We sell hand and router tools to small furniture workshops. Customers want a bench jig that steers a plunge router to cut a mortise and its matching tenon.

1. Volume is 2,500 a year. Factory cost is at most €230 complete, without router.
2. The first joint size is 8 mm wide and 25 mm long, cut with an 8 mm bit. Customers must change joint size without tools.
3. The tenon's thickness must be adjustable to suit the mortise, in steps of 0.05 mm or finer.
4. It takes work up to 70 mm thick, 800 mm long and 8 kg, held at two places with at least 750 N each. Closing a clamp takes under 150 N by hand.
5. Angled joints up to 25° from square, with a sure return to square.
6. With the work clamped, the joint's position can be moved at least 50 mm along the work's width and 50 mm across its thickness, and set by eye to a pencilled cross. One hand movement, under 100 N, frees or holds both directions. Batches must repeat without measuring again.
7. Router and hands press down with 150 N anywhere on the working surface, out to its front edge, and push sideways with 50 N.
8. Our partner's router has two 7 mm fence-rod holes, on opposite sides of the bit, 44.5 and 61 mm from its axis and 8 mm above its base. Other routers are screwed on through their flat bases with M4 or M5 screws.
9. It fixes to our bench boards by four M6 screws on 400 × 84 mm centres.
10. Chips leave through a vacuum hose of 35 mm bore.
11. Mass is at most 12 kg without router, as customers carry it to the bench.
12. It works in dusty, dry workshops at 5 to 40 °C.

We have sawing, CNC milling and turning, drilling, press work, welding and an assembly room. Regular suppliers cover sheet metal, forgings, sand and pressure castings, mouldings, extrusions, springs, rubber, plating, anodising, painting and fasteners.

## Design

**What the brief asks of the structure**

1. **Load cases.** The hard case is 150 N on the front edge of a surface that has been moved forward. The second is an 8 kg, 800 mm workpiece hanging from a tilted holder. The third is 50 N sideways while routing, which must not shift the setting.

**What moves and what stands still**

2. **The work stays clamped and the table moves.** Sliding the work would put 8 kg, with its centre 400 mm down, on the slides. The table weighs about 3 kg. So the work is held on an upright plate under the front, and a 419 × 271 × 12.7 mm table slides above it.

3. **The work tilts, not the table.** On a sloping table the user would have to hold the router back. A level table lets its weight hold it down.

**One guide for both halves of the joint**

4. **Two pins steer the router.** The alternative is a pair of cross slides under the router, with a stylus. Their play goes straight into the joint and their mass counts against 12 kg. Instead the router stands on a 4.7 mm aluminium sub-base with a pin 127 mm to each side of the bit. The right pin runs in a straight track. The left pin runs in the guide's slot for the mortise and round its outside for the tenon. The bit lies midway, so it copies the left pin's front-to-back movement by half, and that pin's 0.03 mm play becomes 0.015 mm.

5. **Tapered pins set the fit.** The pins taper 10° a side on a 1 mm thread. An eighth of a turn changes the tenon by 0.125 × tan 10° = 0.022 mm. A 20° taper would give 0.045 mm, almost the whole permitted step. The guide leaves the tenon 0.3 mm too thick at the starting height, and raising the pin 0.3 / 0.176 = 1.7 turns takes this off. A journal and a land steer the pin, and the thread only sets height.

6. **The guide changes by hand.** It hooks under one wall of its recess, and a sprung latch holds the other end. Off-centre ears let it fit only one way. Guide and track are acetal, which the steel pins can rub dry.

**Positioning the cut**

7. **Two crossed slides.** An intermediate plate gives 64 mm sideways and the table 57 mm front to back. Polyethylene strips carry the weight. Sprung acetal V blocks take up side play, and the table's two grooves stand 294 mm apart to keep it square. On each axis two adjustable stops straddle a fixed 6 mm post, for batches.

8. **A sight at the height of the work.** Its cross, formed by the edges of two open quarters, hangs 0.5 mm below the table's underside, so the raised work touches it and there is no parallax.

9. **One rod locks both slides.** A 12 mm rod has a 0.5 mm deep flat. A quarter turn puts its round on two blocks and pulls down two screws, each through a disc spring giving 1,000 N. If the end housings carried the rod, the screws would bend it: with the table 32 mm to one side, 827 N × 84 mm / 170 mm³ = 410 MPa, about the yield of bright free-cutting bar. So a sleeve round each block props the rod against the deck directly above, and the housings take none of the force.
   - Handle: four rubbing faces × 200 N × 6 mm = 4.8 N·m, or 74 N at 65 mm (friction 0.2).
   - Tipping, table fully forward: 150 N × 182 mm = 27 N·m, against 2,000 N × 58.5 mm = 117 N·m.
   - Sliding: 2,000 N × 0.1 = 200 N, against 50 N.

**Holding and tilting the work**

10. **A hollow extruded plate.** A solid slab of 369 × 184.5 × 19.8 mm weighs 3.6 kg. An extrusion with a 13 mm web, T-shaped hollows and deep edges weighs about 2.1 kg before cutting. The slab would bring the jig close to its 12 kg limit.

11. **Rocking cam clamps.** A plain screw clamp must be wound tight and loose again for every piece. Here the lever spins along an M10 bolt to the work once, then its cam drives the arm 2.5 mm for each piece of the batch. With 2,400 N in the bolt, the toe gives 2,400 × 50 / 119 = 1,010 N. Rocked to its limit, it gives 2,400 × 40.3 / 114 = 850 N.

12. **Quadrants gripped by two knobs.** At 32° the work's moment is 80 N × 0.25 m = 20 N·m, and the plate adds about 2. At 95 mm radius, over four faces with friction 0.15, each knob must pull about 400 N. An M6 stud tightened to 1 N·m gives about 830 N. A set screw against the lower cross-member gives the return to square.

**Router, dust and bench**

13. **Fence rods.** Steel hexagon 6 mm across flats measures 6.9 mm over corners and passes the 7 mm holes. Four posts pinch the rods. Other routers are screwed on from below, with every head sunk.

14. **Dust.** A cast box in a notch of the plate catches the chips. Its port is 34.7 mm at the mouth and 36 mm at the root, so the hose wedges on.

**Making it at 2,500 a year**

- *Housings, quadrants, vacuum box:* pressure die-cast A380. Milling one housing would start from about 1.5 kg of billet, which the cost aim rules out. Casting asks for draft, thin even walls and cores from two sides.
- *Clamp plate, both cross-members, intermediate plate:* extruded aluminium. Screw ports in the first three save drilling the ends.
- *Table and sub-base:* milled aluminium plate with round inside corners.
- *Clamp arms, swivel pads, posts:* zinc die castings, cored and drafted.
- *Guide, track, sight, levers, knobs:* injection moulded, gated away from running faces.
- *Pins, bushes, clamp nuts, barrel nuts:* turned from bar. *Lock rod:* sawn, grooved, then its flat and cross hole milled in one set-up.
- *Bought:* screws, nuts, washers, T-bolts, disc springs, dowels, balls, O-rings, side-stop lever.

**Assembly**

1. Press the post for the sideways stops into the upper cross-member, stake the tilt nuts into the housings and screw both cross-members between them.
2. Fit the other post, strips, V blocks and stops to the intermediate plate and lay it on.
3. Fit pads, track, sight, guide and latch to the table and set it on.
4. Hang the lock blocks and sleeves under the deck, start their screws, feed the rod through and clip it.
5. Fit the vacuum box to the clamp plate. Press the pivot pins into the quadrants, pass them through the housings and screw the quadrants to the plate.
6. Add lock handle, pointer, knobs, side stop and clamps. With the handle at locked, tighten each lock screw until its disc spring is pressed from 1.1 to 0.9 mm.
7. Build the sub-base and set its pins in track and guide.

**Check against the brief**

1. Cost: not costed. Cast housings, sawn extrusions and moulded guides serve it, but all parts and assembly must be priced against €230 before release.
2. Joint size 8 × 25 mm, changed without tools: met.
3. Fit step: met, 0.022 mm.
4. Thickness: met, 77 mm. Length: met, 800 mm work hangs 610 mm below the bench top. Weight: met, 2 × 850 N × 0.15 = 255 N against 80 N. Clamp force: met by calculation, 850 N at the worst angle. Lever force: to be tested; estimate 130 N.
5. Tilt: met, 0 to 32°, with a square stop.
6. Travel: met, 64 and 57 mm. Sight and batch stops: met. Lock: one quarter turn; its 74 N is to be tested.
7. Loads: met with the table locked, 27 against 117 N·m and 50 against 200 N; open when unlocked.
8. Partner's router: met, rods 44.5 and 61 mm from the bit and 8 mm up. Other routers: there are holes and slots for M4 and M5 screws, but each base is still to be tried on them.
9. Bench screws: met, 400 × 84 mm.
10. Hose: met, 35 mm bore on a 34.7 to 36 mm port.
11. Mass: met, 10.5 kg.
12. Temperature: to be tested. At 40 °C each end of the 296 mm strip wants to grow 0.37 mm more than the aluminium, so a soft acrylic adhesive holds it. Dust: not shown; the slides and pins must be run in it, and need wipers if they bind.

**Trade-offs and open points**

- Unlocked, the table is at first held down only by springs: 40 N × 58.5 mm = 2.3 N·m. Leaning on its front edge then tips it until the lock blocks catch on the rod's flat. That leaves the screws 0.5 mm less the disc spring's 0.2 mm, or 0.3 mm, to rise, and with the table fully forward its edge sinks 0.3 × 182 / 58.5 = 0.9 mm. This stays open: the flat must be shallower, unless the buyer agrees that the 150 N applies only to a locked table.
- The sight can be drawn forward only with the sub-base lifted off.
- With 77 mm stock the clamp bolt fills only about 11 mm of the 15.8 mm nut.
- The rod's drag tries to turn the lock blocks, which bends their screws at each locking. Each block gets 200 N × 6 mm = 1.2 N·m. The fatigue stress that this leaves in the M5 threads is still to be worked out; if it is too high, the sleeves must hold the blocks upright. The screws' life is to be tested.

design.py (build123d, millimetres) builds the pieces and their assembly, and ends with product, the parts list, where each made piece names the folder of its shop programs. Its other words: bodies: what moves as one, the first standing still; joins: how the copies of a body hold; joints: a tree, each at 0 in the pose drawn; after: joints that move first; holds_by: the pair that keeps a setting, or hand, or load; lifts_off: kept on by its weight, or free to be pulled out; stops: copies that meet at the end of a range; followers: pushed along until they touch; springs: their two ends; order: each copy with the way it comes from, and how far; show: about six seconds of the product at work; stands: false if it is held, hung or bolted down; mounted: what a wall, door or bench holds; set: formed after fitting; comes_out: pulls right out; edge: stands at a table's edge; carries: the load of its use; yearly: how many are made in a year; spec: the ratings, loads, sizes and flows of such a product; turn: leaves its place by turning. Part 1 of 3:

FILE: design.py
"""Bench jig that steers a plunge router to cut mortises and tenons."""
from math import acos, atan2, cos, degrees, hypot, radians, sin, sqrt, tan

from build123d import *


DRAFT = 1.5
UPRIGHT = (Align.CENTER, Align.CENTER, Align.MIN)
HANGING = (Align.CENTER, Align.CENTER, Align.MAX)
SIDES = (-1, 1)
CSK_HEAD = {3: 6.72, 4: 8.96, 5: 11.2}  # ISO 10642
PRESS = 0.02
CLEAR = {3: 3.4, 4: 4.5, 5: 5.5, 6: 6.6}

# Body; pairs are (y, z)
SPAN, HOUSING_T, RECESS_T = 370, 7, 3.5
FAN_PLAY = 0.25  # each side; the housings flex this far under the tilt knobs
HOUSING_Y, HOUSING_H = (23.5, 128), 187
TOP_PORTS, BOTTOM_PORTS = [(35, 175.5), (117, 169.5)], [(35, 16), (117, 16)]
PORT_D, PORT_BOSS = 3.8, 9.2
FOOT_L, FOOT_H, BENCH_X, BENCH_Y = 24, 8, 400, (31, 115)
BASE_Y, BASE_Z, BASE_WALL = (26, 126), (6, 32), 3

# Tilt; angles run backward from straight below the pivot
PIVOT, PIVOT_D, TILT = (10, 178), 6, 32
PIVOT_JOURNAL = 9
FAN_R, FAN_TOP, FAN_END, SLOT_R, KNOB_AT = 106, 164, 66, 95, 17
SCALE_R, POINTER_AT, POINTER_R = 116, 61.5, 93
KNOB_D, KNOB_L, KNOB_NECK, STUD_IN = 39, 24.5, 4.2, 15.5
TILT_NUT_H, NUT_POCKET, NUT_SEAT_AF, NUT_DRAFT = 5.2, 5.8, 10.2, 2  # ISO 4032 M6

# Clamp plate; pairs are (x, z), but (y, z) for the ports
PLATE_L, PLATE_T, PLATE_WEB, PLATE_Z = SPAN - 0.8, 19.8, 13, (1.5, 186)
PLATE_PORTS = [(12.5, 21), (12.5, 97), (12.5, 162.5)]
LIP, TEE_W, TEE_T, SLOT_W, ENTRY_L = 4, 16, 4.5, 10.4, 22
GROOVES_Z, GROOVE_W, GROOVE_DEPTH = (27, 36.5, 46, 76, 86, 96.5, 135.5, 146), 5, 0.8
LONG_SLOTS, OPEN_SLOT_Z = [(119, 61), (107, 111)], 12
KEYHOLES, KEYHOLE_L = [(153, 88), (130, 42)], 15
FENCE_HOLES, FENCE_D = [(x, z) for x in (-81, 0, 81) for z in (46, 86)] + [(s * x, z) for s in SIDES for x, z in ((162, 46), (120, 146))], 4.5
SQUARE_STOP, OUTRIGGER = (0, 27), (178, 146)
NOTCH_W, NOTCH_Z, NOTCH_R = 202, 124, 7
BOX_TOP, BOX_BACK, BOX_WALL = 178, 28, 3
HOSE_D, HOSE_Z, HOSE_L = 35, 123, 38  # 35 mm vacuum hose, which passes under the lock rod
SUMP_W, SUMP_Z = 84, 103
BOX_SCREWS, BOX_TAP = [(s * 108, z) for s in SIDES for z in (133, 151)], 9.5

# Side stop
STOP_X, STOP_Z, STOP_W, STOP_T, STOP_L, STOP_CROWN = 31, 72.8, 40, 10, 142, 5
STOP_SLOT_AT, STOP_SLOT_L, STOP_SCREWS = -14.5, 40, [(-12, 60), (12, 60)]
BLOCK_H, BLOCK_T, STOP_REACH = 12, 10, 74.6

# Table; pairs are (x, y)
TABLE_Z, TABLE_L, TABLE_T, TABLE_Y, TABLE_CORNER, TABLE_CHAMFER = 203, 419, 12.7, (-83, 188), (24, 69), 0.8
GUIDE_Y, PIN_X = 2, 127
RECESS_L, RECESS_W, RECESS_DEPTH = 102, 94, 7
OPENING = (112, 68)
WINDOW_AT, WINDOW, REAR_HOLES = (-67.5, 130), (101, 70), [(-170, 155), (170, 155)]
PAD, PAD_R, PAD_T, PAD_SINK = (RECESS_L, 23), 3.5, 1.5, 0.5
PADS = [(s * PIN_X, GUIDE_Y + t * 61) for s in SIDES for t in SIDES]
TRACK_W, TRACK_H, TRACK_RUN, TRACK_SCREWS = 25, 8.5, 38.5, [(s * 30, t * 7.8) for s in SIDES for t in SIDES]
GUIDE_W, GUIDE_T, GUIDE_H, TONGUE, SEAT_PLAY = 22, 2, 8.5, 2.5, 0.15
EARS_X, GUIDE_EARS = -2.5, (37, 34)  # they take the pin's push along X, and lie off centre so that the guide fits one way only
GATE_ROOM = 0.8  # beyond the ears' tips, for the vestige of the guide's gate
RIB_D, RIB_CRUSH, GUIDE_LEAD = 3, 0.02, 0.6  # ribs that take up the seat's play
UNDERCUT_X, UNDERCUT_D, UNDERCUT_H = RECESS_L / 2 - 3, 12, GUIDE_T + 0.3
BIT_D, MORTISE_L, MORTISE_PLAY = 8, 25, 0.1
FULLNESS = 0.15  # on each cheek of the tenon, so that the pin's range runs from loose to tight
LATCH_L, LATCH_TRAVEL, LATCH_SPRING_Y, LATCH_SPRING_SEAT = 20, 3.5, 6.6, -2
SEAT_DEPTH = RECESS_DEPTH + GUIDE_T
LATCH_X = -PIN_X - RECESS_L / 2 - LATCH_L / 2
SEAT_END = LATCH_X - LATCH_L / 2 - LATCH_TRAVEL
LATCH_SCREW, FINGER_HOLE, FINGER_D = (LATCH_X - 1, GUIDE_Y), (-160, GUIDE_Y), 20
SIGHT_W, SIGHT_T, SIGHT_END, SIGHT_TRAVEL, SIGHT_DEPTH = 20, 4, 128, 40, 4.1
SIGHT_Y, SIGHT_PEG = GUIDE_Y + SIGHT_TRAVEL, (6, 110)
SIGHT_CUP, SIGHT_DROP, RETICLE_T = 18.5, TABLE_T - SIGHT_DEPTH + 0.5, 1.2  # work that touches it clears the table
DETENTS, DETENT_DEPTH, DETENT_BIAS = [(s * 5, 60) for s in SIDES], 6.5, 0.3  # the bias holds the sight to the right rail
RAIL_X, RAIL_Y, RAIL_L, RAIL_PITCH, RAIL_LIP = 17.5, 68, 62, 44, 1.9
RAIL_SCREWS = [(s * RAIL_X, RAIL_Y + t * RAIL_PITCH / 2) for s in SIDES for t in SIDES]

# Slide and lock
TRAVEL_X, TRAVEL_Y = 32, 57
CARRIAGE, CARRIAGE_Y, CARRIAGE_T, CARRIAGE_REBATE = (304, 100), 76, 10, (15, 1.5)
STRIP, LONG_STRIP, STRIP_T = (96, 12), (296, 12), 1
UPPER_STRIPS, LOWER_STRIPS, LONG_STRIP_Y = (-123, 66, 123), [(s * 100, 47.5) for s in SIDES], 119.5
CARRIAGE_Z = TABLE_Z - TABLE_T - STRIP_T
DECK_Z, DECK_T, DECK_RIB_Z, DECK_SKIRT_Z = CARRIAGE_Z - CARRIAGE_T - STRIP_T, 4.5, 160, 155
LAND_Y, LAND_T = 82, 9
VEE_W, VEE_DEPTH, VEE_ANGLE, VEE_X, VEE_Y, VEE_BLOCKS_Y = 9, 2.5, 30, 147, 70, (38, 112)
UPPER_BLOCKS, LOWER_BLOCKS = [(s * VEE_X, y) for s in SIDES for y in VEE_BLOCKS_Y], [(s * 110, VEE_Y) for s in SIDES]
V_BLOCK_L, V_BLOCK_H, V_BLOCK_SINK, V_PIN_D, V_PIN_L, V_PIN_PITCH, SPRING_SEAT_D, SPRING_SEAT = 24, 3.1, 0.1, 3, 10, 16, 5.5, 5
UPPER_PINS = [(x, y + s * V_PIN_PITCH / 2) for x, y in UPPER_BLOCKS for s in SIDES]
LOWER_PINS = [(x + s * V_PIN_PITCH / 2, y) for x, y in LOWER_BLOCKS for s in SIDES]
X_POST, Y_POST, POST_D = (-67, 108), (42, 100), 6
LIMIT_D, LIMIT_H, LEDGE, WIDE_SLOT, LIMIT_NUT = 13, 3.2, 1.8, 14, (12, 10, 5)
LIMIT_OFF = (LIMIT_D + POST_D) / 2
X_LIMITS = [(X_POST[0] + s * (TRAVEL_X + LIMIT_OFF), X_POST[1]) for s in SIDES]
Y_LIMITS = [(Y_POST[0], Y_POST[1] - LIMIT_OFF), (Y_POST[0], Y_POST[1] + TRAVEL_Y + LIMIT_OFF)]
LOCK_X, LOCK_Y, LOCK_DEPTH, LOCK_HOLE, DISC_T = 133, 100, 7.2, 6.07, 0.9
LOCKS = [(s * LOCK_X, LOCK_Y) for s in SIDES]
ROD_AT, ROD_D, ROD_HOLE = (LOCK_Y, 152), 12, 13.2  # the rod floats in the housings, which take none of the lock's force
THROW, FLAT_REACH, FLAT_W = 0.5, 180, 6
CLIP_X, CLIP_GROOVE, CLIP_T = SPAN / 2 - 1.3, (9, 1.15), 1.1  # DIN 6799
PULL_L, PULL_Y, PULL_Z, PULL_SPRINGS = 28, (-12, 8), (-13.5, 14.5), [(s * 9, 0) for s in SIDES]
PULL_WINDOW, PULL_CORNER = ROD_D + 0.2, 3.5
SLEEVE_L, SLEEVE_W, SLEEVE_Z, SLEEVE_TOP = 36, 27.5, (-3, DECK_Z - LAND_T - ROD_AT[1]), 2
PULL_SEAT_Z = SLEEVE_Z[1] - SLEEVE_TOP - SPRING_SEAT - V_BLOCK_SINK
HANDLE_OUT, HANDLE_L, HANDLE_PIN = HOUSING_T + 0.2, 38, 12
HANDLE_LUGS, LUG_ANGLE, LUG_H = (82, 262), 50, 4
HANDLE_ROOT, HANDLE_REACH, HANDLE_BORE = 22, 72, ROD_D + 0.1
ROD_ENDS = (-SPAN / 2 - 3.6, SPAN / 2 + HANDLE_OUT + HANDLE_L)

# Sub-base; pairs are (x, y) from the bit
SUB_X, SUB_T, SUB_Z = 7.5, 4.7, TABLE_Z + PAD_T - PAD_SINK
SUB_HOLES = [(s * x, s * y) for s in SIDES for x, y in ((42.5, 56.5), (63, 60.5), (79.5, 70), (-58.5, 42))] + [
    (-79.5, 70), (11.5, 57), (63.5, 0), (-8.5, -49), (0.5, -57), (-92.5, -62)]
SUB_SMALL_HOLES = [(50.5, 28), (48.5, 17), (-55.5, -17)]
SUB_SLOTS, SUB_SLOT = [(s * x, t * 41) for s in SIDES for t in SIDES for x in (75.5, 86, 96.5)], (22, 4.5)
SUB_SMALL_D, SUB_SMALL_HEAD, BIT_HOLE, SUB_SHORT_SLOT = 4, 7.5, 18, ((79.5, -70), (79.5, -62))
GRIP_AT, GRIP_ANGLE, GRIP_L, GRIP_H, GRIP_D, GRIP_TAP = (-162.5, -85.5), 19, 75, 28, 10, 10
GRIP_R = 15  # the tightest bend that the rod bears
RODS_ANGLE, HEX_AF, HEX_L = 41.5, 6, 215  # the nearest stock hexagon
POSTS = [(-74, 44.5), (68, 44.5), (-64, -61), (64, -61)]  # along and across the rods
SHIM_H, U_BASE, U_H, U_BOSS, U_SLOT, U_SCREW = 5, (27, 15), 16, 5, 12, 10.5
TAPER, TIP_D, PIN_JOURNAL, PIN_LAND, PIN_PLAY, PIN_PITCH = 10, 4, 6, 8.2, 0.03, 1
PIN_THREAD, PIN_SHOULDER, PIN_L = (14.8, 21.1), 28.5, 33.5
PIN_GROOVE, PIN_GROOVE_D, PIN_GROOVE_W = 23.5, 6.5, 1.5
TIP_Z = (TABLE_Z - 5.5, TABLE_Z - 7.5)
BUSH_D, BUSH_FLANGE, BUSH_NECK, BUSH_L = 11, (16, 4), 12, 19
BUSH_JOURNAL_L, BUSH_THREAD, BUSH_BORE, BUSH_MOUTH = 3, (4.5, 12.2), PIN_LAND + PIN_PLAY, 8.9
PIN_KNOB_AT, PIN_KNOB_H = 14.2, 22

# Work clamps; distances run outward from the plate
BOLT_D, BOLT_L, BOLT_PITCH = 10, 125, 1.5
NUT_D, NUT_GRIP, NUT_NOSE, NUT_L, NUT_THREAD, NUT_BORE, NYLON_T = 19.5, 24, 18, 34, 12, 14, 2
ROCKER_OUT, ROCKER_R, ARM_W, ARM_WALL, ARM_ENDS, ROCK = 59, 12, 35, 3.2, (-87, 77), (-10, 32)
ARM_EDGE, WINDOW_W, WINDOW_STEP = 1.2, 18, (24, 1.6)
HEEL_R, HEEL_AT, SOLE_T, PEG_D, PEGS = 55, -50, 2.5, 6, {"heel": (-66, -48.5), "toe": (65, -39.5)}
SWIVEL_T, STEP_T, LIFTER_BACK = 5.5, 2.5, 6
CAM_OPEN, CAM_SHUT, CAM_H, BARREL_D, BARREL_L = 10.5, 13, 16, 16, 24
LEVER_L, LEVER_T, LEVER_H, FIN_H = 96, 15.2, 18, 9
LEVER_PINS = [(-7.3, 30), (LEVER_L - 2.5, 0)]
CAM_OUT = ROCKER_OUT + ROCKER_R + SWIVEL_T + STEP_T + CAM_SHUT


def polar(r, angle, centre=(0, 0)):
    return centre[0] + r * cos(radians(angle)), centre[1] + r * sin(radians(angle))


def swing(r, angle):
    return polar(r, angle - 90, PIVOT)


def level(z):
    return Plane.XY.offset(z)


def panel(u, v, radius=0, mode=Mode.ADD):
    """A rectangle between the limits u and v, in the open sketch."""
    with Locations((sum(u) / 2, sum(v) / 2)):
        if radius:
            return RectangleRounded(u[1] - u[0], v[1] - v[0], radius, mode=mode)
        return Rectangle(u[1] - u[0], v[1] - v[0], mode=mode)


def rounded(centre, size, radius):
    with BuildSketch() as shape:
        with Locations(centre):
            RectangleRounded(*size, radius)
    return shape.sketch


def slot(a, b, width, over=0):
    """A slot whose round ends are centred on a and b, or lie that much beyond them."""
    a, b = Vector(a), Vector(b)
    with BuildSketch() as shape:
        SlotCenterPoint((a + b) / 2, b + (b - a).normalized() * over, width)
    return shape.sketch


def sector(centre, radii, angles):
    with BuildSketch() as shape:
        with BuildLine():
            outer = CenterArc(centre, radii[1], angles[0], angles[1] - angles[0])
            inner = CenterArc(centre, radii[0], angles[1], angles[0] - angles[1])
            Line(outer @ 1, inner @ 0)
            Line(inner @ 1, outer @ 0)
        make_face()
    return shape.sketch


def drafted(sketch, z, height, mode=Mode.ADD, draft=DRAFT):
    """Raises a sketch from the level z, or sinks it, narrowing as it goes."""
    for face in sketch.faces():
        prism = Solid.extrude_taper(face, (0, 0, abs(height)), draft) if draft else Solid.extrude(face, (0, 0, abs(height)))
        add(Pos(0, 0, z) * (prism if height > 0 else prism.mirror(Plane.XY)), mode=mode)


def post(at, d, z, height, mode=Mode.ADD, draft=DRAFT):
    """A drafted round boss or core."""
    with BuildSketch(mode=Mode.PRIVATE) as disc:
        with Locations(at):
            Circle(d / 2)
    drafted(disc.sketch, z, height, mode, draft)


def countersunk(size, depth=None):
    CounterSinkHole(CLEAR[size] / 2, CSK_HEAD[size] / 2, depth, 90)


def turned(outline):
    """A piece turned about Z from its outline (radius, z)."""
    with BuildPart() as piece:
        with BuildSketch(Plane.XZ):
            Polygon(*outline, align=None)
        revolve(axis=Axis.Z)
    return piece.part


def screw_ports(places, facing):
    """Open ports for 4.8 mm tapping screws, in the open sketch."""
    for at in places:
        with Locations(at):
            Circle(PORT_BOSS / 2)
            Circle(PORT_D / 2, mode=Mode.SUBTRACT)
        Polygon(at, polar(7, facing - 35, at), polar(7, facing + 35, at), align=None, mode=Mode.SUBTRACT)


# ---------------------------------------------------------------- body

def fan(grow):
    radius, top = FAN_R + grow, FAN_TOP + grow
    with BuildSketch() as shape:
        with BuildLine():
            low, high = swing(radius, 0), swing(radius, FAN_END + grow / 2)
            RadiusArc(low, high, -radius)
            Polyline(high, (52 + grow, top), (PIVOT[0], top), low)
        make_face()
    return shape.sketch


def make_housing(side, drilled=True, staked=True):
    """The right housing has the handle's stop grooves, the left one the scale. Z runs to the right."""
    front, back = HOUSING_Y
    nut_at = swing(SLOT_R, KNOB_AT)
    with BuildPart() as housing:
        drafted(rounded((sum(HOUSING_Y) / 2, HOUSING_H / 2), (back - front, HOUSING_H), 1.5), 0, HOUSING_T)
        drafted(slot(PIVOT, (front + 3, PIVOT[1]), 16), 0, RECESS_T - 0.4)
        drafted(fan(1.5), HOUSING_T, RECESS_T - FAN_PLAY - HOUSING_T, Mode.SUBTRACT, 3)
        with BuildSketch(mode=Mode.PRIVATE) as cored:
            Polygon((27, 26), (44, 26), (44, 11), (108, 11), (108, 26), (124.5, 26), (124.5, 135), (113, 135), swing(112, 55),
                    swing(112, 42), swing(112, 29), swing(112, 17), (27, 66), align=None)
            Polygon((44, 169), (56, 169), (85, 153), (90, 166), (108, 166), (108, 179), (124.5, 179), (124.5, 183.5), (44, 183.5), align=None)
            fillet(cored.vertices(), 1.5)
        drafted(cored.sketch, 0, HOUSING_T - 3, Mode.SUBTRACT, 5)
        with BuildSketch(mode=Mode.PRIVATE) as foot:
            panel((front, back - 3), (0, FOOT_H), 1.5)
            panel((BENCH_Y[0] + 10, BENCH_Y[1] - 10), (-5, 3), 1.5, Mode.SUBTRACT)
        drafted(foot.sketch, 0, FOOT_L)
        fillet(housing.edges().group_by(Axis.Z)[-1], 0.7)
        bolt_out = (BENCH_X - SPAN) / 2
        for y in BENCH_Y:  # M6 bench screws, and their ISO 4032 nuts
            drafted(rounded((y, FOOT_H), (11, 10), 1), FOOT_L, bolt_out - 6 - FOOT_L, Mode.SUBTRACT)
            with BuildSketch(Plane.XZ) as notch:
                Polygon((y - 3.3, bolt_out - 3.3), (y + 3.3, bolt_out - 3.3), (y + 3.8, FOOT_L + 1), (y - 3.8, FOOT_L + 1), align=None)
                fillet(notch.vertices().group_by(Axis.Y)[0], 3.2)
            extrude(amount=-FOOT_H, mode=Mode.SUBTRACT)
        for at in TOP_PORTS + BOTTOM_PORTS:
            post(at, 11.5, HOUSING_T, RECESS_T - HOUSING_T, Mode.SUBTRACT, 5)
            post(at, 5.8, RECESS_T, -RECESS_T, Mode.SUBTRACT, 4)
        post(nut_at, 18, 0, -NUT_POCKET)
        post(nut_at, 7, RECESS_T, -RECESS_T, Mode.SUBTRACT, 4)
        with BuildSketch(mode=Mode.PRIVATE) as mouth:
            with Locations(nut_at):
                RegularPolygon(NUT_SEAT_AF / 2 + NUT_POCKET * tan(radians(NUT_DRAFT)), 6, major_radius=False)
        drafted(mouth.sketch, -NUT_POCKET, NUT_POCKET, Mode.SUBTRACT, NUT_DRAFT)
        if staked:  # three lugs over the tilt nut
            with Locations((*nut_at, -NUT_POCKET)):
                with PolarLocations(5, 3, 90):
                    Box(1.2, 2, NUT_POCKET - TILT_NUT_H, align=UPRIGHT)
        post(ROD_AT, ROD_HOLE, 0, HOUSING_T if side > 0 else 4.2, Mode.SUBTRACT, 3)
        if drilled:
            with Locations(PIVOT):
                Hole(PIVOT_JOURNAL / 2)
        if side > 0:
            for start in HANDLE_LUGS:
                drafted(sector(ROD_AT, (5, 10.3), (start - 1, start + LUG_ANGLE + 91)), HOUSING_T, -LUG_H - 0.3, Mode.SUBTRACT, 3)
        else:
            drafted(sector(PIVOT, (FAN_R, SCALE_R), (24 - 90, FAN_END + 0.75 - 90)), HOUSING_T, -0.4, Mode.SUBTRACT, 3)
            with BuildSketch(mode=Mode.PRIVATE) as ticks:
                for tick in range(31):
                    with Locations(Location(swing(FAN_R + 2.5, POINTER_AT - tick), POINTER_AT - tick - 90)):
                        Rectangle(4 if tick % 5 else 6.5, 0.6, align=(Align.MIN, Align.CENTER))
            drafted(ticks.sketch, HOUSING_T, -0.8, Mode.SUBTRACT, 3)
    return housing.part if side > 0 else housing.part.mirror(Plane.XY)


def make_left_housing():
    return make_housing(-1)


def make_right_housing():
    return make_housing(1)


def top_section():
    back, under = HOUSING_Y[1], DECK_Z - DECK_T
    floor = VEE_W / 2 - VEE_DEPTH * tan(radians(VEE_ANGLE))
    with BuildSketch() as section:
        panel((TOP_PORTS[0][0] + 3, back), (under, DECK_Z))
        panel((LAND_Y, back), (DECK_Z - LAND_T, DECK_Z))  # it holds the stop post, and the push-up sleeves bear on it
        panel((back - DECK_T, back), (DECK_SKIRT_Z, DECK_Z))
        panel((VEE_Y - DECK_T / 2, VEE_Y + DECK_T / 2), (DECK_RIB_Z, DECK_Z), 1)
        with Locations((VEE_Y, DECK_Z)):
            Polygon((-11, 0), (-5, -7), (5, -7), (11, 0), align=None)
            Polygon((-VEE_W / 2, 0), (-floor, -VEE_DEPTH), (floor, -VEE_DEPTH), (VEE_W / 2, 0), align=None, mode=Mode.SUBTRACT)
        screw_ports(TOP_PORTS, -90)
    return section.sketch


def deck_slots():
    return [slot((s * LOCK_X - TRAVEL_X, LOCK_Y), (s * LOCK_X + TRAVEL_X, LOCK_Y), 8, 1) for s in SIDES]


def make_top_extrusion():
    with BuildPart() as top:
        extrude(Plane.YZ * top_section(), SPAN / 2, both=True)
        with BuildSketch(level(DECK_Z)):
            add(deck_slots())
            with Locations(X_POST):
                Circle((POST_D - PRESS) / 2)
        extrude(amount=-LAND_T, mode=Mode.SUBTRACT)
    return top.part


def bottom_section():
    (front, back), (low, high) = BASE_Y, BASE_Z
    with BuildSketch() as section:
        panel(BASE_Y, BASE_Z, 1)
        panel((front + BASE_WALL, back - BASE_WALL), (low - 5, high - BASE_WALL), 2, Mode.SUBTRACT)
        for wall, (y, z) in zip((front + 1, back - 1), BOTTOM_PORTS):
            panel(sorted((wall, y)), (z - 1.5, z + 1.5))
        screw_ports(BOTTOM_PORTS, -90)
    return section.sketch


def make_bottom_extrusion():
    with BuildPart() as bottom:
        extrude(Plane.YZ * bottom_section(), SPAN / 2, both=True)
    return bottom.part

# ---------------------------------------------------------------- slide and lock

def nut_slot(limits):
    return slot(*limits, LIMIT_NUT[1] + 0.4, LIMIT_NUT[0] / 2)


def carriage_section():
    front, back = (CARRIAGE_Y + s * CARRIAGE[1] / 2 for s in SIDES)
    with BuildSketch() as section:  # the rebate clears the deck's front screw port
        panel((front, back), (-CARRIAGE_T, 0), 0.5)
        panel((front, front + CARRIAGE_REBATE[0]), (-CARRIAGE_T, CARRIAGE_REBATE[1] - CARRIAGE_T), mode=Mode.SUBTRACT)
    return section.sketch


def make_intermediate_plate():
    with BuildPart() as plate:
        extrude(Plane.YZ * carriage_section(), CARRIAGE[0] / 2, both=True)
        extrude(slot(*X_LIMITS, WIDE_SLOT), -LIMIT_H, mode=Mode.SUBTRACT)
        extrude(slot(*X_LIMITS, CLEAR[6]), -CARRIAGE_T, mode=Mode.SUBTRACT)
        extrude(level(-LIMIT_H - LEDGE) * nut_slot(X_LIMITS), -CARRIAGE_T, mode=Mode.SUBTRACT)
        with Locations(*UPPER_BLOCKS, *[Location((*at, -CARRIAGE_T), (180, 0, 0)) for at in LOWER_BLOCKS]):
            Cylinder(SPRING_SEAT_D / 2, SPRING_SEAT, align=HANGING, mode=Mode.SUBTRACT)
        with Locations(*UPPER_PINS, *LOWER_PINS):
            Hole((V_PIN_D - PRESS) / 2)
        with Locations(Y_POST):
            Hole((POST_D - PRESS) / 2)
        with Locations(*LOCKS):  # they keep the lock screws, and so the blocks, upright
            Hole(LOCK_HOLE / 2)
    return plate.part


def make_v_block():
    with BuildPart() as block:
        drafted(rounded((0, 0), (20, V_BLOCK_L), 1), 0, V_BLOCK_H)
        with BuildSketch(Plane.XZ):
            Trapezoid(VEE_W + 2 * (STRIP_T - V_BLOCK_SINK) * tan(radians(VEE_ANGLE)), V_BLOCK_H, 90 - VEE_ANGLE, align=(Align.CENTER, Align.MIN))
        extrude(amount=V_BLOCK_L, both=True, mode=Mode.INTERSECT)
        with BuildSketch():
            with Locations((0, -V_PIN_PITCH / 2)):
                Circle(V_PIN_D / 2 + 0.02)
            with Locations((0, V_PIN_PITCH / 2)):
                SlotCenterToCenter(0.4, V_PIN_D + 0.04, rotation=90)
        extrude(amount=V_BLOCK_H, mode=Mode.SUBTRACT)
    return block.part


def make_bearing_strip(size=STRIP):
    with BuildPart() as strip:
        Box(*size, STRIP_T, align=UPRIGHT)
    return strip.part


def make_limit_stop():
    with BuildPart() as stop:
        Cylinder(LIMIT_D / 2, LIMIT_H, align=HANGING)
        countersunk(5)
    return stop.part


def make_limit_nut():
    with BuildPart() as nut:
        Box(*LIMIT_NUT, align=HANGING)
        Hole(2.5)
    return nut.part


def make_lock_rod():
    """Its flat is the cam: turned downward, it lets the pull-down blocks rise."""
    groove_d, groove_w = CLIP_GROOVE
    with BuildPart() as rod:
        with BuildSketch(Plane.XZ):
            panel((0, ROD_D / 2), ROD_ENDS)
            panel((groove_d / 2, ROD_D), (CLIP_X + CLIP_T - groove_w, CLIP_X + CLIP_T), mode=Mode.SUBTRACT)
        revolve(axis=Axis.Z)
        extrude(Plane.ZY.offset(ROD_D / 2) * slot((-FLAT_REACH, 0), (FLAT_REACH, 0), FLAT_W), -THROW, mode=Mode.SUBTRACT)
        with Locations((0, 0, SPAN / 2 + HANDLE_OUT + HANDLE_PIN)):
            Cylinder(2, 2 * ROD_D, rotation=(0, 90, 0), mode=Mode.SUBTRACT)
    return rod.part


def pull_window(inset=0):
    """Its flat floor follows the cam, and its arch keeps the rod's drag off the lock screw."""
    r, floor = PULL_WINDOW / 2 - inset, inset - ROD_D / 2
    with BuildSketch() as window:
        with BuildLine():
            arch = CenterArc((0, (PULL_WINDOW - ROD_D) / 2), r, 0, 180)
            FilletPolyline(arch @ 1, (-r, floor), (r, floor), arch @ 0, radius=PULL_CORNER - inset)
        make_face()
    return window.sketch


def make_pull_down_block():
    with BuildPart() as block:
        with BuildSketch(Plane.YZ):
            panel(PULL_Y, PULL_Z)
            add(pull_window(), mode=Mode.SUBTRACT)
        extrude(amount=PULL_L / 2, both=True)
        Cylinder(2.5, PULL_Z[1], align=UPRIGHT, mode=Mode.SUBTRACT)
        with Locations(*[(*at, PULL_SEAT_Z) for at in PULL_SPRINGS]):
            Cylinder(SPRING_SEAT_D / 2, SPRING_SEAT, align=UPRIGHT, mode=Mode.SUBTRACT)
    return block.part


def sleeve_room():
    """Room for the block, and the saddles that lie on the rod."""
    r, (low, high) = ROD_D / 2 + 0.05, SLEEVE_Z
    with BuildPart() as room:
        with BuildSketch(Plane.YZ):
            with Locations((0, ROD_D / 2 - r)):
                Circle(r)
                Polygon((-r, 0), (-r - 0.25, low - 1), (r + 0.25, low - 1), (r, 0), align=None)
        extrude(amount=SLEEVE_L / 2 + 2, both=True)
        drafted(rounded((0, sum(PULL_Y) / 2), (PULL_L + 1, PULL_Y[1] - PULL_Y[0] + 2.5), 1.2), low, high - SLEEVE_TOP - low, draft=1)
    return room.part


def make_push_up_sleeve():
    """It travels with its block and stands between rod and deck."""
    low, high = SLEEVE_Z
    with BuildPart() as sleeve:
        drafted(rounded((0, sum(PULL_Y) / 2), (SLEEVE_L, SLEEVE_W), 2.5), low, high - low, draft=1)
        add(sleeve_room(), mode=Mode.SUBTRACT)
        Hole(CLEAR[6] / 2)
    return sleeve.part


def make_lock_handle(drilled=True):
    root = HANDLE_ROOT
    with BuildPart() as handle:
        with BuildSketch(mode=Mode.PRIVATE) as lever:
            Circle(10.3)
            Polygon((-9, 0), (-7, -HANDLE_REACH), (7, -HANDLE_REACH), (9, 0), align=None)
            fillet(lever.vertices().group_by(Axis.Y)[0], 6)
        drafted(lever.sketch, root, HANDLE_L - root, draft=1)
        fillet(handle.edges().group_by(Axis.Z)[-1], 1.5)
        with BuildSketch(mode=Mode.PRIVATE) as cored:
            Polygon((-6.4, 0), (-4.4, 2.6 - HANDLE_REACH), (4.4, 2.6 - HANDLE_REACH), (6.4, 0), align=None)
            Circle(10.4, mode=Mode.SUBTRACT)
            fillet(cored.vertices().group_by(Axis.Y)[0], 3.5)
        drafted(cored.sketch, root, HANDLE_L - root - 3, Mode.SUBTRACT, 1)
        post((0, 0), 20.6, root, -root, draft=1)
        for start in HANDLE_LUGS:
            drafted(sector((0, 0), (HANDLE_BORE / 2 + 0.1, 9.9), (start, start + LUG_ANGLE)), 0, -LUG_H, draft=3)
        if drilled:
            Hole(HANDLE_BORE / 2)
            with Locations((0, 0, HANDLE_PIN)):
                Cylinder(2, 30, rotation=(0, 90, 0), mode=Mode.SUBTRACT)
    return handle.part


# ---------------------------------------------------------------- table

def table_outline():
    (front, back), half = TABLE_Y, TABLE_L / 2
    right = [(half - TABLE_CORNER[0], front), (half, front + TABLE_CORNER[1]), (half, back)]
    with BuildSketch() as outline:
        Polygon(*right, *[(-x, y) for x, y in reversed(right)], align=None)
        fillet(outline.vertices(), 5)
    return outline.sketch


def table_pockets():
    """What is sunk from the top: outlines and depth."""
    def lock_slots(width):
        return [slot((s * LOCK_X, LOCK_Y), (s * LOCK_X, LOCK_Y + TRAVEL_Y), width, 0.5) for s in SIDES]

    seat_right, mouth = -PIN_X + RECESS_L / 2, GUIDE_Y + OPENING[1] / 2 - 6
    rails_end = RAIL_Y + RAIL_L / 2
    return {
        "bit opening": ([rounded((0, GUIDE_Y), OPENING, 6)], TABLE_T),
        "window": ([rounded(WINDOW_AT, WINDOW, 6)], TABLE_T),
        "guide recess": ([rounded((-PIN_X, GUIDE_Y), (RECESS_L, RECESS_W), 6)], RECESS_DEPTH),
        "guide seat": ([rounded(((SEAT_END + seat_right) / 2, GUIDE_Y), (seat_right - SEAT_END, GUIDE_W + SEAT_PLAY), 2.6)], SEAT_DEPTH),
        "ear notches": ([rounded((EARS_X - PIN_X, GUIDE_Y), (GUIDE_EARS[0] + SEAT_PLAY, GUIDE_EARS[1] + 2 * GATE_ROOM), 2.6)], SEAT_DEPTH),
        "track seat": ([rounded((PIN_X, GUIDE_Y), (RECESS_L + 0.8, TRACK_W + SEAT_PLAY), 3.5)], TRACK_H),
        "pad seats": ([rounded(at, (PAD[0] + 0.4, PAD[1] + 0.4), PAD_R) for at in PADS], PAD_SINK),
        "rail seat": ([rounded((0, (mouth + rails_end) / 2), (2 * RAIL_X + 9.8, rails_end - mouth + 0.4), 2.6)], SIGHT_DEPTH),
        "sight channel": ([rounded((0, SIGHT_END - 18), (SIGHT_W + 0.8, 36.4), 2.6)], SIGHT_DEPTH),
        "sight notch": ([rounded((0, SIGHT_Y - 5), (SIGHT_CUP + 1, SIGHT_CUP + 11), 5.5)], TABLE_T),
        "peg groove": ([slot(SIGHT_PEG, (SIGHT_PEG[0], SIGHT_PEG[1] - SIGHT_TRAVEL), 4.8, -0.35)], SIGHT_DEPTH + 2.4),
        "lock ledges": (lock_slots(WIDE_SLOT), LOCK_DEPTH),
        "lock slots": (lock_slots(CLEAR[6]), TABLE_T),
        "stop ledge": ([slot(*Y_LIMITS, WIDE_SLOT)], LIMIT_H),
        "stop slot": ([slot(*Y_LIMITS, CLEAR[6])], LIMIT_H + LEDGE),
    }


def table_vees(width):
    front, back = VEE_BLOCKS_Y
    return [slot((s * VEE_X, front), (s * VEE_X, back + TRAVEL_Y), width, V_BLOCK_L / 2) for s in SIDES]


def make_table():
    with BuildPart() as table:
        extrude(table_outline(), -TABLE_T)
        chamfer(table.edges().group_by(Axis.Z)[-1], TABLE_CHAMFER)
        for outlines, depth in table_pockets().values():
            for outline in outlines:
                extrude(outline, -depth, mode=Mode.SUBTRACT)
        post((UNDERCUT_X - PIN_X, GUIDE_Y), UNDERCUT_D, -SEAT_DEPTH, UNDERCUT_H, Mode.SUBTRACT, 0)
        extrude(level(-LIMIT_H - LEDGE) * nut_slot(Y_LIMITS), -TABLE_T, mode=Mode.SUBTRACT)
        for vee in table_vees(VEE_W):
            drafted(vee, -TABLE_T, VEE_DEPTH, Mode.SUBTRACT, VEE_ANGLE)
        for places, d in ((REAR_HOLES, 7), ([FINGER_HOLE], FINGER_D), (RAIL_SCREWS + [LATCH_SCREW], 3)):
            with Locations(*places):
                Hole(d / 2)
        with Locations(*DETENTS):
            Hole(1.6, SIGHT_DEPTH + DETENT_DEPTH)
        with Locations(*[Location((PIN_X + x, GUIDE_Y + y, -TABLE_T), (180, 0, 0)) for x, y in TRACK_SCREWS]):
            countersunk(3)
    return table.part


def make_table_pad():
    with BuildPart() as pad:
        extrude(rounded((0, 0), PAD, PAD_R), PAD_T)
    return pad.part


def pin_radius(above_tip):
    return TIP_D / 2 + above_tip * tan(radians(TAPER))


def make_track():
    top = pin_radius(TABLE_Z - TIP_Z[1]) + 0.04
    with BuildPart() as track:
        drafted(rounded((0, 0), (RECESS_L, TRACK_W), 3.5), 0, TRACK_H, draft=1)
        drafted(slot((-TRACK_RUN, 0), (TRACK_RUN, 0), 2 * top), TRACK_H, -TRACK_H, Mode.SUBTRACT, TAPER)
        for s in SIDES:
            drafted(slot((s * 46.3, -7), (s * 46.3, 7), 4.5), TRACK_H, 2 - TRACK_H, Mode.SUBTRACT)
            for x, length in ((-37.5, 7), (0, 52), (37.5, 7)):
                drafted(rounded((x, s * 7.6), (length, 4.8), 1), 0, TRACK_H - 2.2, Mode.SUBTRACT)
        with Locations(*TRACK_SCREWS):
            Hole(1.2, TRACK_H - 1.8)
    return track.part


def guide_outline(run, pin):
    """What a pin of that radius runs round: the bit's path round the tenon, with Y doubled, and X plus what the sub-base's swing adds."""
    r = BIT_D + FULLNESS
    ends = [[Vector(s * run + r * x + PIN_X - sqrt(PIN_X ** 2 - (r * y) ** 2), 2 * r * y) - Vector(2 * x, y).normalized() * pin
             for x, y in (polar(s, angle) for angle in range(-90, 91, 10))] for s in SIDES]
    with BuildSketch() as outline:
        with BuildLine():
            for end, other in zip(ends, reversed(ends)):
                Spline(end)
                Line(end[-1], other[0])
        make_face()
    return outline.sketch


def make_guide():
    run, tip = (MORTISE_L - BIT_D) / 2, TIP_Z[0] - (TABLE_Z - SEAT_DEPTH)
    inset = RIB_D / 2 - SEAT_PLAY / 2 - RIB_CRUSH
    with BuildPart() as guide:
        with BuildSketch():
            panel((-RECESS_L / 2, RECESS_L / 2 - SEAT_PLAY), (-GUIDE_W / 2, GUIDE_W / 2), 3)
            add(rounded((EARS_X, 0), GUIDE_EARS, 3))
            with Locations((UNDERCUT_X, 0)):
                Circle(RECESS_L / 2 + TONGUE - UNDERCUT_X)
        extrude(amount=GUIDE_T)
        chamfer(guide.edges().group_by(Axis.Z)[0], GUIDE_LEAD)
        with Locations(*[at for s in SIDES for t in SIDES for at in (
                (s * 40, t * (GUIDE_W / 2 - inset)), (EARS_X + s * (GUIDE_EARS[0] / 2 - inset), t * (GUIDE_W / 2 + 1.8)))]):
            add(turned([(0, 0), (0.5, 0), (RIB_D / 2, 0.8), (RIB_D / 2, GUIDE_T), (0, GUIDE_T)]))
        loft([level(z) * guide_outline(run, pin_radius(z - tip)) for z in (GUIDE_T, GUIDE_H)], ruled=True)
        drafted(slot((-run, 0), (run, 0), 2 * (pin_radius(GUIDE_H - tip) + MORTISE_PLAY)), GUIDE_H, GUIDE_T - GUIDE_H, Mode.SUBTRACT, TAPER)
        for x in (-5.6, 5.6):
            for y in (-7.8, 7.8):
                drafted(rounded((x, y), (9.2, 6.4), 2), GUIDE_H, GUIDE_T - GUIDE_H, Mode.SUBTRACT, 3)
    return guide.part


def latch_room():
    with BuildPart() as room:
        for s in SIDES:
            for x, length in ((LATCH_SPRING_SEAT - 6, 12), (3.5, 7)):
                drafted(rounded((x, s * LATCH_SPRING_Y), (length, 4.2), 0.5), 0, SEAT_DEPTH - 2.5)
    return room.part


def make_latch():
    half = LATCH_L / 2
    with BuildPart() as latch:
        extrude(rounded((0, 0), (LATCH_L, GUIDE_W - 0.2), 2.7), UNDERCUT_H)
        drafted(rounded((TONGUE / 2, 0), (LATCH_L + TONGUE, GUIDE_W - 0.2), 2.7), UNDERCUT_H, SEAT_DEPTH - UNDERCUT_H, draft=1)
        with BuildSketch(Plane.XZ):  # lead-in for the guide
            Polygon((half - 0.5, SEAT_DEPTH), (half + TONGUE, UNDERCUT_H + 1.2), (half + TONGUE, SEAT_DEPTH), align=None)
        extrude(amount=GUIDE_W, both=True, mode=Mode.SUBTRACT)
        add(latch_room(), mode=Mode.SUBTRACT)
        ends = (-1.3, 0), (LATCH_TRAVEL - 0.7, 0)
        drafted(slot(*ends, 7), SEAT_DEPTH, 4.8 - SEAT_DEPTH, Mode.SUBTRACT, 1)
        drafted(slot(*ends, 4.4), 4.8, -4.8, Mode.SUBTRACT, 1)
    return latch.part


def sight_well():
    with BuildPart() as well:
        post((0, 0), SIGHT_CUP - 3, SIGHT_T, RETICLE_T - SIGHT_DROP - SIGHT_T, draft=3)
    return well.part


def make_sight():
    end = SIGHT_END - SIGHT_Y
    with BuildPart() as sight:
        drafted(rounded((0, (end - 10) / 2), (SIGHT_W, end + 10), 2.7), 0, SIGHT_T, draft=1)
        extrude(rounded((0, 24), (SIGHT_W + 6, 58), 1), SIGHT_T / 2)
        post((0, end - 9), 11, SIGHT_T, 13, draft=2.5)
        fillet(sight.edges().group_by(Axis.Z)[-1], 1.2)
        post((0, end - 9), 6.5, 0, SIGHT_T + 10.5, Mode.SUBTRACT, 2)
        post((0, 0), SIGHT_CUP, 0, -SIGHT_DROP, draft=3)
        add(sight_well(), mode=Mode.SUBTRACT)
        with BuildSketch(level(-SIGHT_DROP)):  # the edges of two open quarters are laid on the pencil cross
            add([sector((0, 0), (0.5, 6.5), (start, start + 90)) for start in (0, 180)])
            Circle(1)
        extrude(amount=RETICLE_T, mode=Mode.SUBTRACT)
        with Locations((SIGHT_PEG[0], SIGHT_PEG[1] - SIGHT_Y)):
            Cylinder(2, 2, align=HANGING)
        with Locations(*[(x - DETENT_BIAS, y - stop) for x, y in DETENTS for stop in (SIGHT_Y, GUIDE_Y)]):
            Cone(1.6, 0.3, 0.75, align=UPRIGHT, mode=Mode.SUBTRACT)
    return sight.part


def make_sight_rail():
    inner = SIGHT_W / 2 - RAIL_X  # the sight's draft is its running play
    with BuildPart() as rail:
        with BuildSketch() as plan:
            panel((inner, 4.5), (-RAIL_L / 2, RAIL_L / 2))
            fillet(plan.vertices().group_by(Axis.X)[-1], 2.7)
        extrude(amount=-SIGHT_DEPTH)
        with Locations((inner, 0, -SIGHT_DEPTH)):
            Box(6.2, RAIL_L, 2 * (SIGHT_DEPTH - RAIL_LIP), mode=Mode.SUBTRACT)
        for s in SIDES:  # wide holes, to set the sight on the bit
            post((0, s * RAIL_PITCH / 2), 6.7, 0, -RAIL_LIP, Mode.SUBTRACT)
            post((0, s * RAIL_PITCH / 2), 4, -SIGHT_DEPTH, SIGHT_DEPTH - RAIL_LIP, Mode.SUBTRACT)
    return rail.part


# ---------------------------------------------------------------- clamp plate

def plate_section():
    low, high = PLATE_Z
    with BuildSketch() as section:
        panel((0, PLATE_WEB), PLATE_Z, 1)
        panel((PLATE_WEB - 3, PLATE_T), (low, low + 6), 1)
        panel((PLATE_WEB - 3, PLATE_T), (high - 6, high), 1)
        screw_ports(PLATE_PORTS, 0)
        for z in [z for _, z in LONG_SLOTS + KEYHOLES] + [OPEN_SLOT_Z]:
            panel((LIP, LIP + TEE_T), (z - TEE_W / 2, z + TEE_W / 2), 0.4, Mode.SUBTRACT)
        panel((0, LIP), (OPEN_SLOT_Z - SLOT_W / 2, OPEN_SLOT_Z + SLOT_W / 2), mode=Mode.SUBTRACT)
        with Locations(*[(0, z) for z in GROOVES_Z]):
            Rectangle(2 * GROOVE_DEPTH, GROOVE_W, mode=Mode.SUBTRACT)
    return section.sketch


def plate_slots():
    """What is cut through the lips of the hollows, as seen from the front."""
    def entry(x, z):
        return slot((x - (ENTRY_L - TEE_W) / 2, z), (x + (ENTRY_L - TEE_W) / 2, z), TEE_W)

    keyholes = [(s * x, s * (x + KEYHOLE_L), z) for s in SIDES for x, z in KEYHOLES]
    return {
        "long slots": [slot((-x, z), (x, z), SLOT_W) for x, z in LONG_SLOTS],
        "keyhole slots": [slot((x, z), (far, z), SLOT_W) for x, far, z in keyholes],
        "bolt entries": [entry(0, z) for _, z in LONG_SLOTS] + [entry(far, z) for _, far, z in keyholes],
        "end entries": [slot((s * (PLATE_L / 2 - 9), OPEN_SLOT_Z), (s * PLATE_L / 2, OPEN_SLOT_Z), TEE_W) for s in SIDES],
    }


def notch(inset=0):
    return rounded((0, NOTCH_Z + 40), (NOTCH_W - 2 * inset, 80 - 2 * inset), NOTCH_R - inset)


def set_screws():
    return [SQUARE_STOP] + [(s * OUTRIGGER[0], OUTRIGGER[1]) for s in SIDES]

def make_clamp_plate():
    with BuildPart() as plate:
        extrude(Plane.YZ * plate_section(), PLATE_L / 2, both=True)
        for outlines in plate_slots().values():
            with BuildSketch(Plane.XZ):
                add(outlines)
            extrude(amount=-LIP - 0.5, mode=Mode.SUBTRACT)
        with BuildSketch(Plane.XZ):
            add(notch())
            with Locations(*FENCE_HOLES):
                Circle(FENCE_D / 2)
            with Locations(*set_screws()):
                Circle(3)
        extrude(amount=-PLATE_T, mode=Mode.SUBTRACT)
        with BuildSketch(Plane.XZ.offset(-PLATE_WEB)):
            with Locations(*BOX_SCREWS):
                Circle(2)
        extrude(amount=BOX_TAP, mode=Mode.SUBTRACT)
    return plate.part


def make_quadrant(side, drilled=True):
    (low, high), inner, width = PLATE_Z, (PLATE_L - SPAN) / 2, 20
    with BuildPart() as quadrant:
        with BuildSketch(mode=Mode.PRIVATE) as face:
            panel((0, width), PLATE_Z, 2)
            add(fan(0))
        drafted(face.sketch, RECESS_T, HOUSING_T - RECESS_T, draft=3)
        fillet(quadrant.edges().group_by(Axis.Z)[-1].filter_by(Axis.Y).sort_by(Axis.X)[0], 1.5)
        drafted(rounded((width / 2, (low + 169) / 2), (width, 169 - low), 2), RECESS_T, inner - RECESS_T, draft=3)
        for a, b in ((33, 85), (109, 124)):
            drafted(slot((width / 2, a), (width / 2, b), 12), inner, RECESS_T - inner, Mode.SUBTRACT, 5)
        with BuildSketch(mode=Mode.PRIVATE) as arc:
            with BuildLine():
                path = CenterArc(PIVOT, SLOT_R, KNOB_AT - 91, TILT + 0.85)
            SlotArc(path, 6.9)
        drafted(arc.sketch, HOUSING_T, RECESS_T - HOUSING_T, Mode.SUBTRACT, 3)
        for start in (inner, HOUSING_T):
            drafted(rounded((PLATE_WEB + 2, OUTRIGGER[1] - 2), (5, 21), 0.8), start, RECESS_T - start, Mode.SUBTRACT, 3)
        for at in PLATE_PORTS:
            post(at, 10.4, HOUSING_T, -3, Mode.SUBTRACT, 5)
            post(at, 5.9, inner, HOUSING_T - 3 - inner, Mode.SUBTRACT, 4)
        if drilled:
            with Locations(PIVOT):
                Hole((PIVOT_D - PRESS) / 2)
        if drilled and side < 0:
            with Locations(swing(POINTER_R, POINTER_AT)):
                Hole(1.5)
    return quadrant.part if side > 0 else quadrant.part.mirror(Plane.XY)


def make_left_quadrant():
    return make_quadrant(-1)


def make_right_quadrant():
    return make_quadrant(1)


def pivot_pin_outline():
    r, journal, out, back = PIVOT_D / 2, PIVOT_JOURNAL / 2 - 0.02, HOUSING_T - RECESS_T + 0.9, -RECESS_T - 0.2
    return [(r - 0.5, out), (r, out - 0.9), (r, 0), (journal, 0), (journal, back + 0.3), (journal - 0.3, back)]


def make_pivot_pin():
    """Pressed into its quadrant from inside, up to the shoulder; the clamp plate's end keeps it there."""
    outline = pivot_pin_outline()
    return turned([(0, outline[0][1]), *outline, (0, outline[-1][1])])


def make_pointer():
    with BuildPart() as pointer:
        with BuildSketch() as plan:
            Polygon((-8, -4.5), (7, -4.5), (17, -1.2), (17, 1.2), (7, 4.5), (-8, 4.5), align=None)
            fillet(plan.vertices(), 1)
        extrude(amount=3, taper=2)
        Hole(CLEAR[3] / 2)
    return pointer.part


def make_tilt_knob():
    with BuildPart() as knob:
        with BuildSketch(mode=Mode.PRIVATE) as lobes:
            Circle(KNOB_D / 2)
            with PolarLocations(KNOB_D / 2 + 9, 5, 36):
                Circle(12, mode=Mode.SUBTRACT)
            fillet(lobes.vertices(), 4.5)
        drafted(lobes.sketch, KNOB_NECK, KNOB_L - KNOB_NECK, draft=1)
        fillet(knob.edges().group_by(Axis.Z)[-1], 1.5)
        with BuildSketch(mode=Mode.PRIVATE) as inside:
            add(lobes.sketch)
            offset(amount=-2.8)
        drafted(inside.sketch, KNOB_NECK, KNOB_L - KNOB_NECK - 3.8, Mode.SUBTRACT, 1)
        Cone(6.5, 7.8, KNOB_L - 3, align=UPRIGHT)
        post((0, 0), 15, KNOB_L, -2.5, Mode.SUBTRACT, 5)
        with Locations((0, 0, STUD_IN)):
            add(make_hex_bolt(), mode=Mode.SUBTRACT)
    return knob.part


def sump(inset=0):
    """It hangs behind the plate, so that the hose port's whole bore opens into the box."""
    return rounded((0, SUMP_Z + 20), (SUMP_W - 2 * inset, 40 - 2 * inset), 16 - inset)


def box_room():
    """The inside of the vacuum box, open at the top; Z runs forward from the back of the clamp plate."""
    back = PLATE_WEB - BOX_BACK + BOX_WALL
    with BuildPart() as room:
        for outline in (notch(2.4), sump(2.4)):
            drafted(outline, PLATE_WEB, back - PLATE_WEB, draft=2)
    return room.part


def make_vacuum_box():
    back = PLATE_WEB - BOX_BACK
    with BuildPart() as box:
        with BuildSketch(mode=Mode.PRIVATE) as shell:
            add(notch(0.1))
            panel((-NOTCH_W, NOTCH_W), (BOX_TOP, BOX_TOP + 50), mode=Mode.SUBTRACT)
        drafted(shell.sketch, 0, PLATE_WEB - 0.5)
        for outline in (shell.sketch, sump()):
            drafted(outline, 0, back)
        for s in SIDES:
            drafted(rounded((s * 106.5, 142), (15, 30), 3), 0, -BOX_WALL)
        post((0, HOSE_Z), HOSE_D + 1, back, -HOSE_L, draft=1)
        post((0, HOSE_Z), HOSE_D - 4.5, back - HOSE_L, HOSE_L + BOX_WALL, Mode.SUBTRACT, 1)
        add(box_room(), mode=Mode.SUBTRACT)
        for at in BOX_SCREWS:
            post(at, 4.9, -BOX_WALL, BOX_WALL, Mode.SUBTRACT, 4)
    return box.part


def side_stop_outline():
    w, h = STOP_W / 2, STOP_L / 2
    with BuildSketch() as outline:
        with BuildLine():
            for s in SIDES:
                ThreePointArc((-w, s * (h - STOP_CROWN)), (0, s * h), (w, s * (h - STOP_CROWN)))
                Line((s * w, STOP_CROWN - h), (s * w, h - STOP_CROWN))
        make_face()
    return outline.sketch


def side_stop_slot():
    reach = (STOP_SLOT_L - CLEAR[6]) / 2
    return slot((0, STOP_SLOT_AT - reach), (0, STOP_SLOT_AT + reach), CLEAR[6])


def make_side_stop():
    with BuildPart() as stop:
        extrude(side_stop_outline(), -STOP_T)
        extrude(side_stop_slot(), -STOP_T, mode=Mode.SUBTRACT)
        with Locations(*STOP_SCREWS):
            countersunk(4)
    return stop.part


def make_squaring_block():
    with BuildPart() as block:
        Box(STOP_W, BLOCK_H, BLOCK_T, align=HANGING)
        with Locations(*[(x, 0) for x, _ in STOP_SCREWS]):
            Hole(2)
    return block.part


# ---------------------------------------------------------------- work clamps; Z runs outward along the bolt

def clamp_nut_outline():
    r, nose = NUT_D / 2, NUT_NOSE / 2
    return [(r - 0.6, 0), (r, 0.6), (r, NUT_GRIP - 0.75), (nose, NUT_GRIP), (nose, NUT_L - 0.5), (nose - 0.5, NUT_L)]


def make_clamp_nut():
    bore = [(NUT_BORE / 2, NUT_L), (NUT_BORE / 2, NUT_THREAD), (BOLT_D / 2, NUT_THREAD), (BOLT_D / 2, 0)]
    return turned(clamp_nut_outline() + bore)


def arm_plan(inset, draft=1):
    """The arm's outline from the front, drafted toward the rocker."""
    (heel, toe), w = ARM_ENDS, ARM_W / 2 - inset
    with BuildPart() as prism:
        with BuildSketch(level(-ROCKER_OUT - 1)) as plan:
            Polygon((-w, heel + inset), (w, heel + inset), (w, 0), (w - 2, toe - inset), (2 - w, toe - inset), (-w, 0), align=None)
            fillet(plan.vertices().group_by(Axis.Y)[0], 9 - inset)
            fillet(plan.vertices().group_by(Axis.Y)[-1], 5.5 - inset)
        extrude(amount=ROCKER_OUT + ROCKER_R + 2, taper=draft)
    return prism.part


def arm_front(inset):
    """All that lies behind the arm's front skin: toe leg, rocker, heel leg and heel."""
    r = ROCKER_R - inset
    toe, knee, heel = (80, -38.5 - 1.2 * inset), (-53, -42 - inset), (-90, -38 - inset)
    touch = [degrees(atan2(z, y) + s * acos(r / hypot(y, z))) for (y, z), s in ((toe, 1), (knee, -1))]
    with BuildPart() as solid:
        with BuildSketch(Plane.YZ):
            with BuildLine():
                ThreePointArc(polar(r, touch[0]), (0, r), polar(r, touch[1]))
                Polyline(polar(r, touch[1]), knee, heel, (heel[0], -70), (toe[0], -70), toe, polar(r, touch[0]))
            make_face()
        extrude(amount=ARM_W, both=True)
    return solid.part


def arm_back(shift=0):
    """All that lies behind the arm's rear edges, where its pads sit."""
    hub = (HEEL_AT, HEEL_R + SOLE_T - ROCKER_OUT)
    with BuildPart() as solid:
        with BuildSketch(Plane.YZ):
            with BuildLine():
                heel = CenterArc(hub, HEEL_R, -135, 47)
                toe = ThreePointArc((58, -43), (69, -45.5), (80, -43.5))
                FilletPolyline(heel @ 1, (-1, -13), toe @ 0, radius=8)
                Polyline(toe @ 1, (130, -43.5), (130, -110), (-130, -110), (-130, (heel @ 0).Y), heel @ 0)
            make_face()
        extrude(amount=70, both=True)
    return Pos(0, 0, -shift) * solid.part


def arm_room():
    with BuildPart() as room:
        add(arm_plan(ARM_WALL, 1.2))
        add(arm_front(ARM_WALL), mode=Mode.INTERSECT)
        for y, _ in PEGS.values():
            post((0, y), PEG_D + 5.5, -25, -40, Mode.SUBTRACT, 1)
    return room.part


def make_clamp_arm():
    with BuildPart() as arm:
        add(arm_plan(0))
        add(arm_front(0), mode=Mode.INTERSECT)
        skin, walls = (arm.faces().filter_by(lambda f: low < f.normal_at().Z < high).edges() for low, high in ((0.3, 2), (-0.3, 0.3)))
        fillet([e for e in skin if e in walls], ARM_EDGE)
        add(arm_back(), mode=Mode.SUBTRACT)
        add(arm_room(), mode=Mode.SUBTRACT)
        with BuildSketch(Plane.YZ):  # the window's ends meet the bolt and limit the rocking
            edges = [[polar(far, 90 - angle, polar(BOLT_D / 2 + 0.05, 90 - angle + 90 * s)) for far in (-2, 25)] for angle, s in zip(ROCK, (1, -1))]
            Polygon(*edges[0], *reversed(edges[1]), align=None)
        window = extrude(amount=9, both=True, mode=Mode.PRIVATE)
        with BuildPart(mode=Mode.SUBTRACT):
            drafted(rounded((0, 0), (WINDOW_W, 60), 1), 25, -28, draft=2)
            add(window, mode=Mode.INTERSECT)
        with BuildPart(mode=Mode.SUBTRACT):  # a shallow step runs on from the window along the toe leg
            drafted(rounded((0, WINDOW_STEP[0] / 2), (WINDOW_W + 0.6, WINDOW_STEP[0]), 1), 25, -35, draft=2)
            add(Pos(0, 0, -WINDOW_STEP[1]) * arm_front(0), mode=Mode.SUBTRACT)
        for y, floor in PEGS.values():
            post((0, y), PEG_D, floor, -13, Mode.SUBTRACT, 0)
            post((0, y), PEG_D - 0.5, floor, 5, Mode.SUBTRACT, 3)
    return arm.part


def make_sole(end, reach):
    """A soft pad that plugs into the arm's heel or toe."""
    y, floor = PEGS[end]
    with BuildPart() as pad:
        add(arm_plan(0))
        add(arm_back(), mode=Mode.INTERSECT)
        post((0, y), PEG_D + 0.1, floor - 0.5, -10, draft=0)
        with Locations((0, y, floor - 2)):  # gripping ring
            Torus(PEG_D / 2 - 0.3, 0.6)
        add(arm_back(SOLE_T), mode=Mode.SUBTRACT)
        with Locations((0, sum(reach) / 2)):
            Box(2 * ARM_W, reach[1] - reach[0], 200, mode=Mode.INTERSECT)
    return pad.part


def make_heel_pad():
    return make_sole("heel", (ARM_ENDS[0] - 1, HEEL_AT + 1.5))
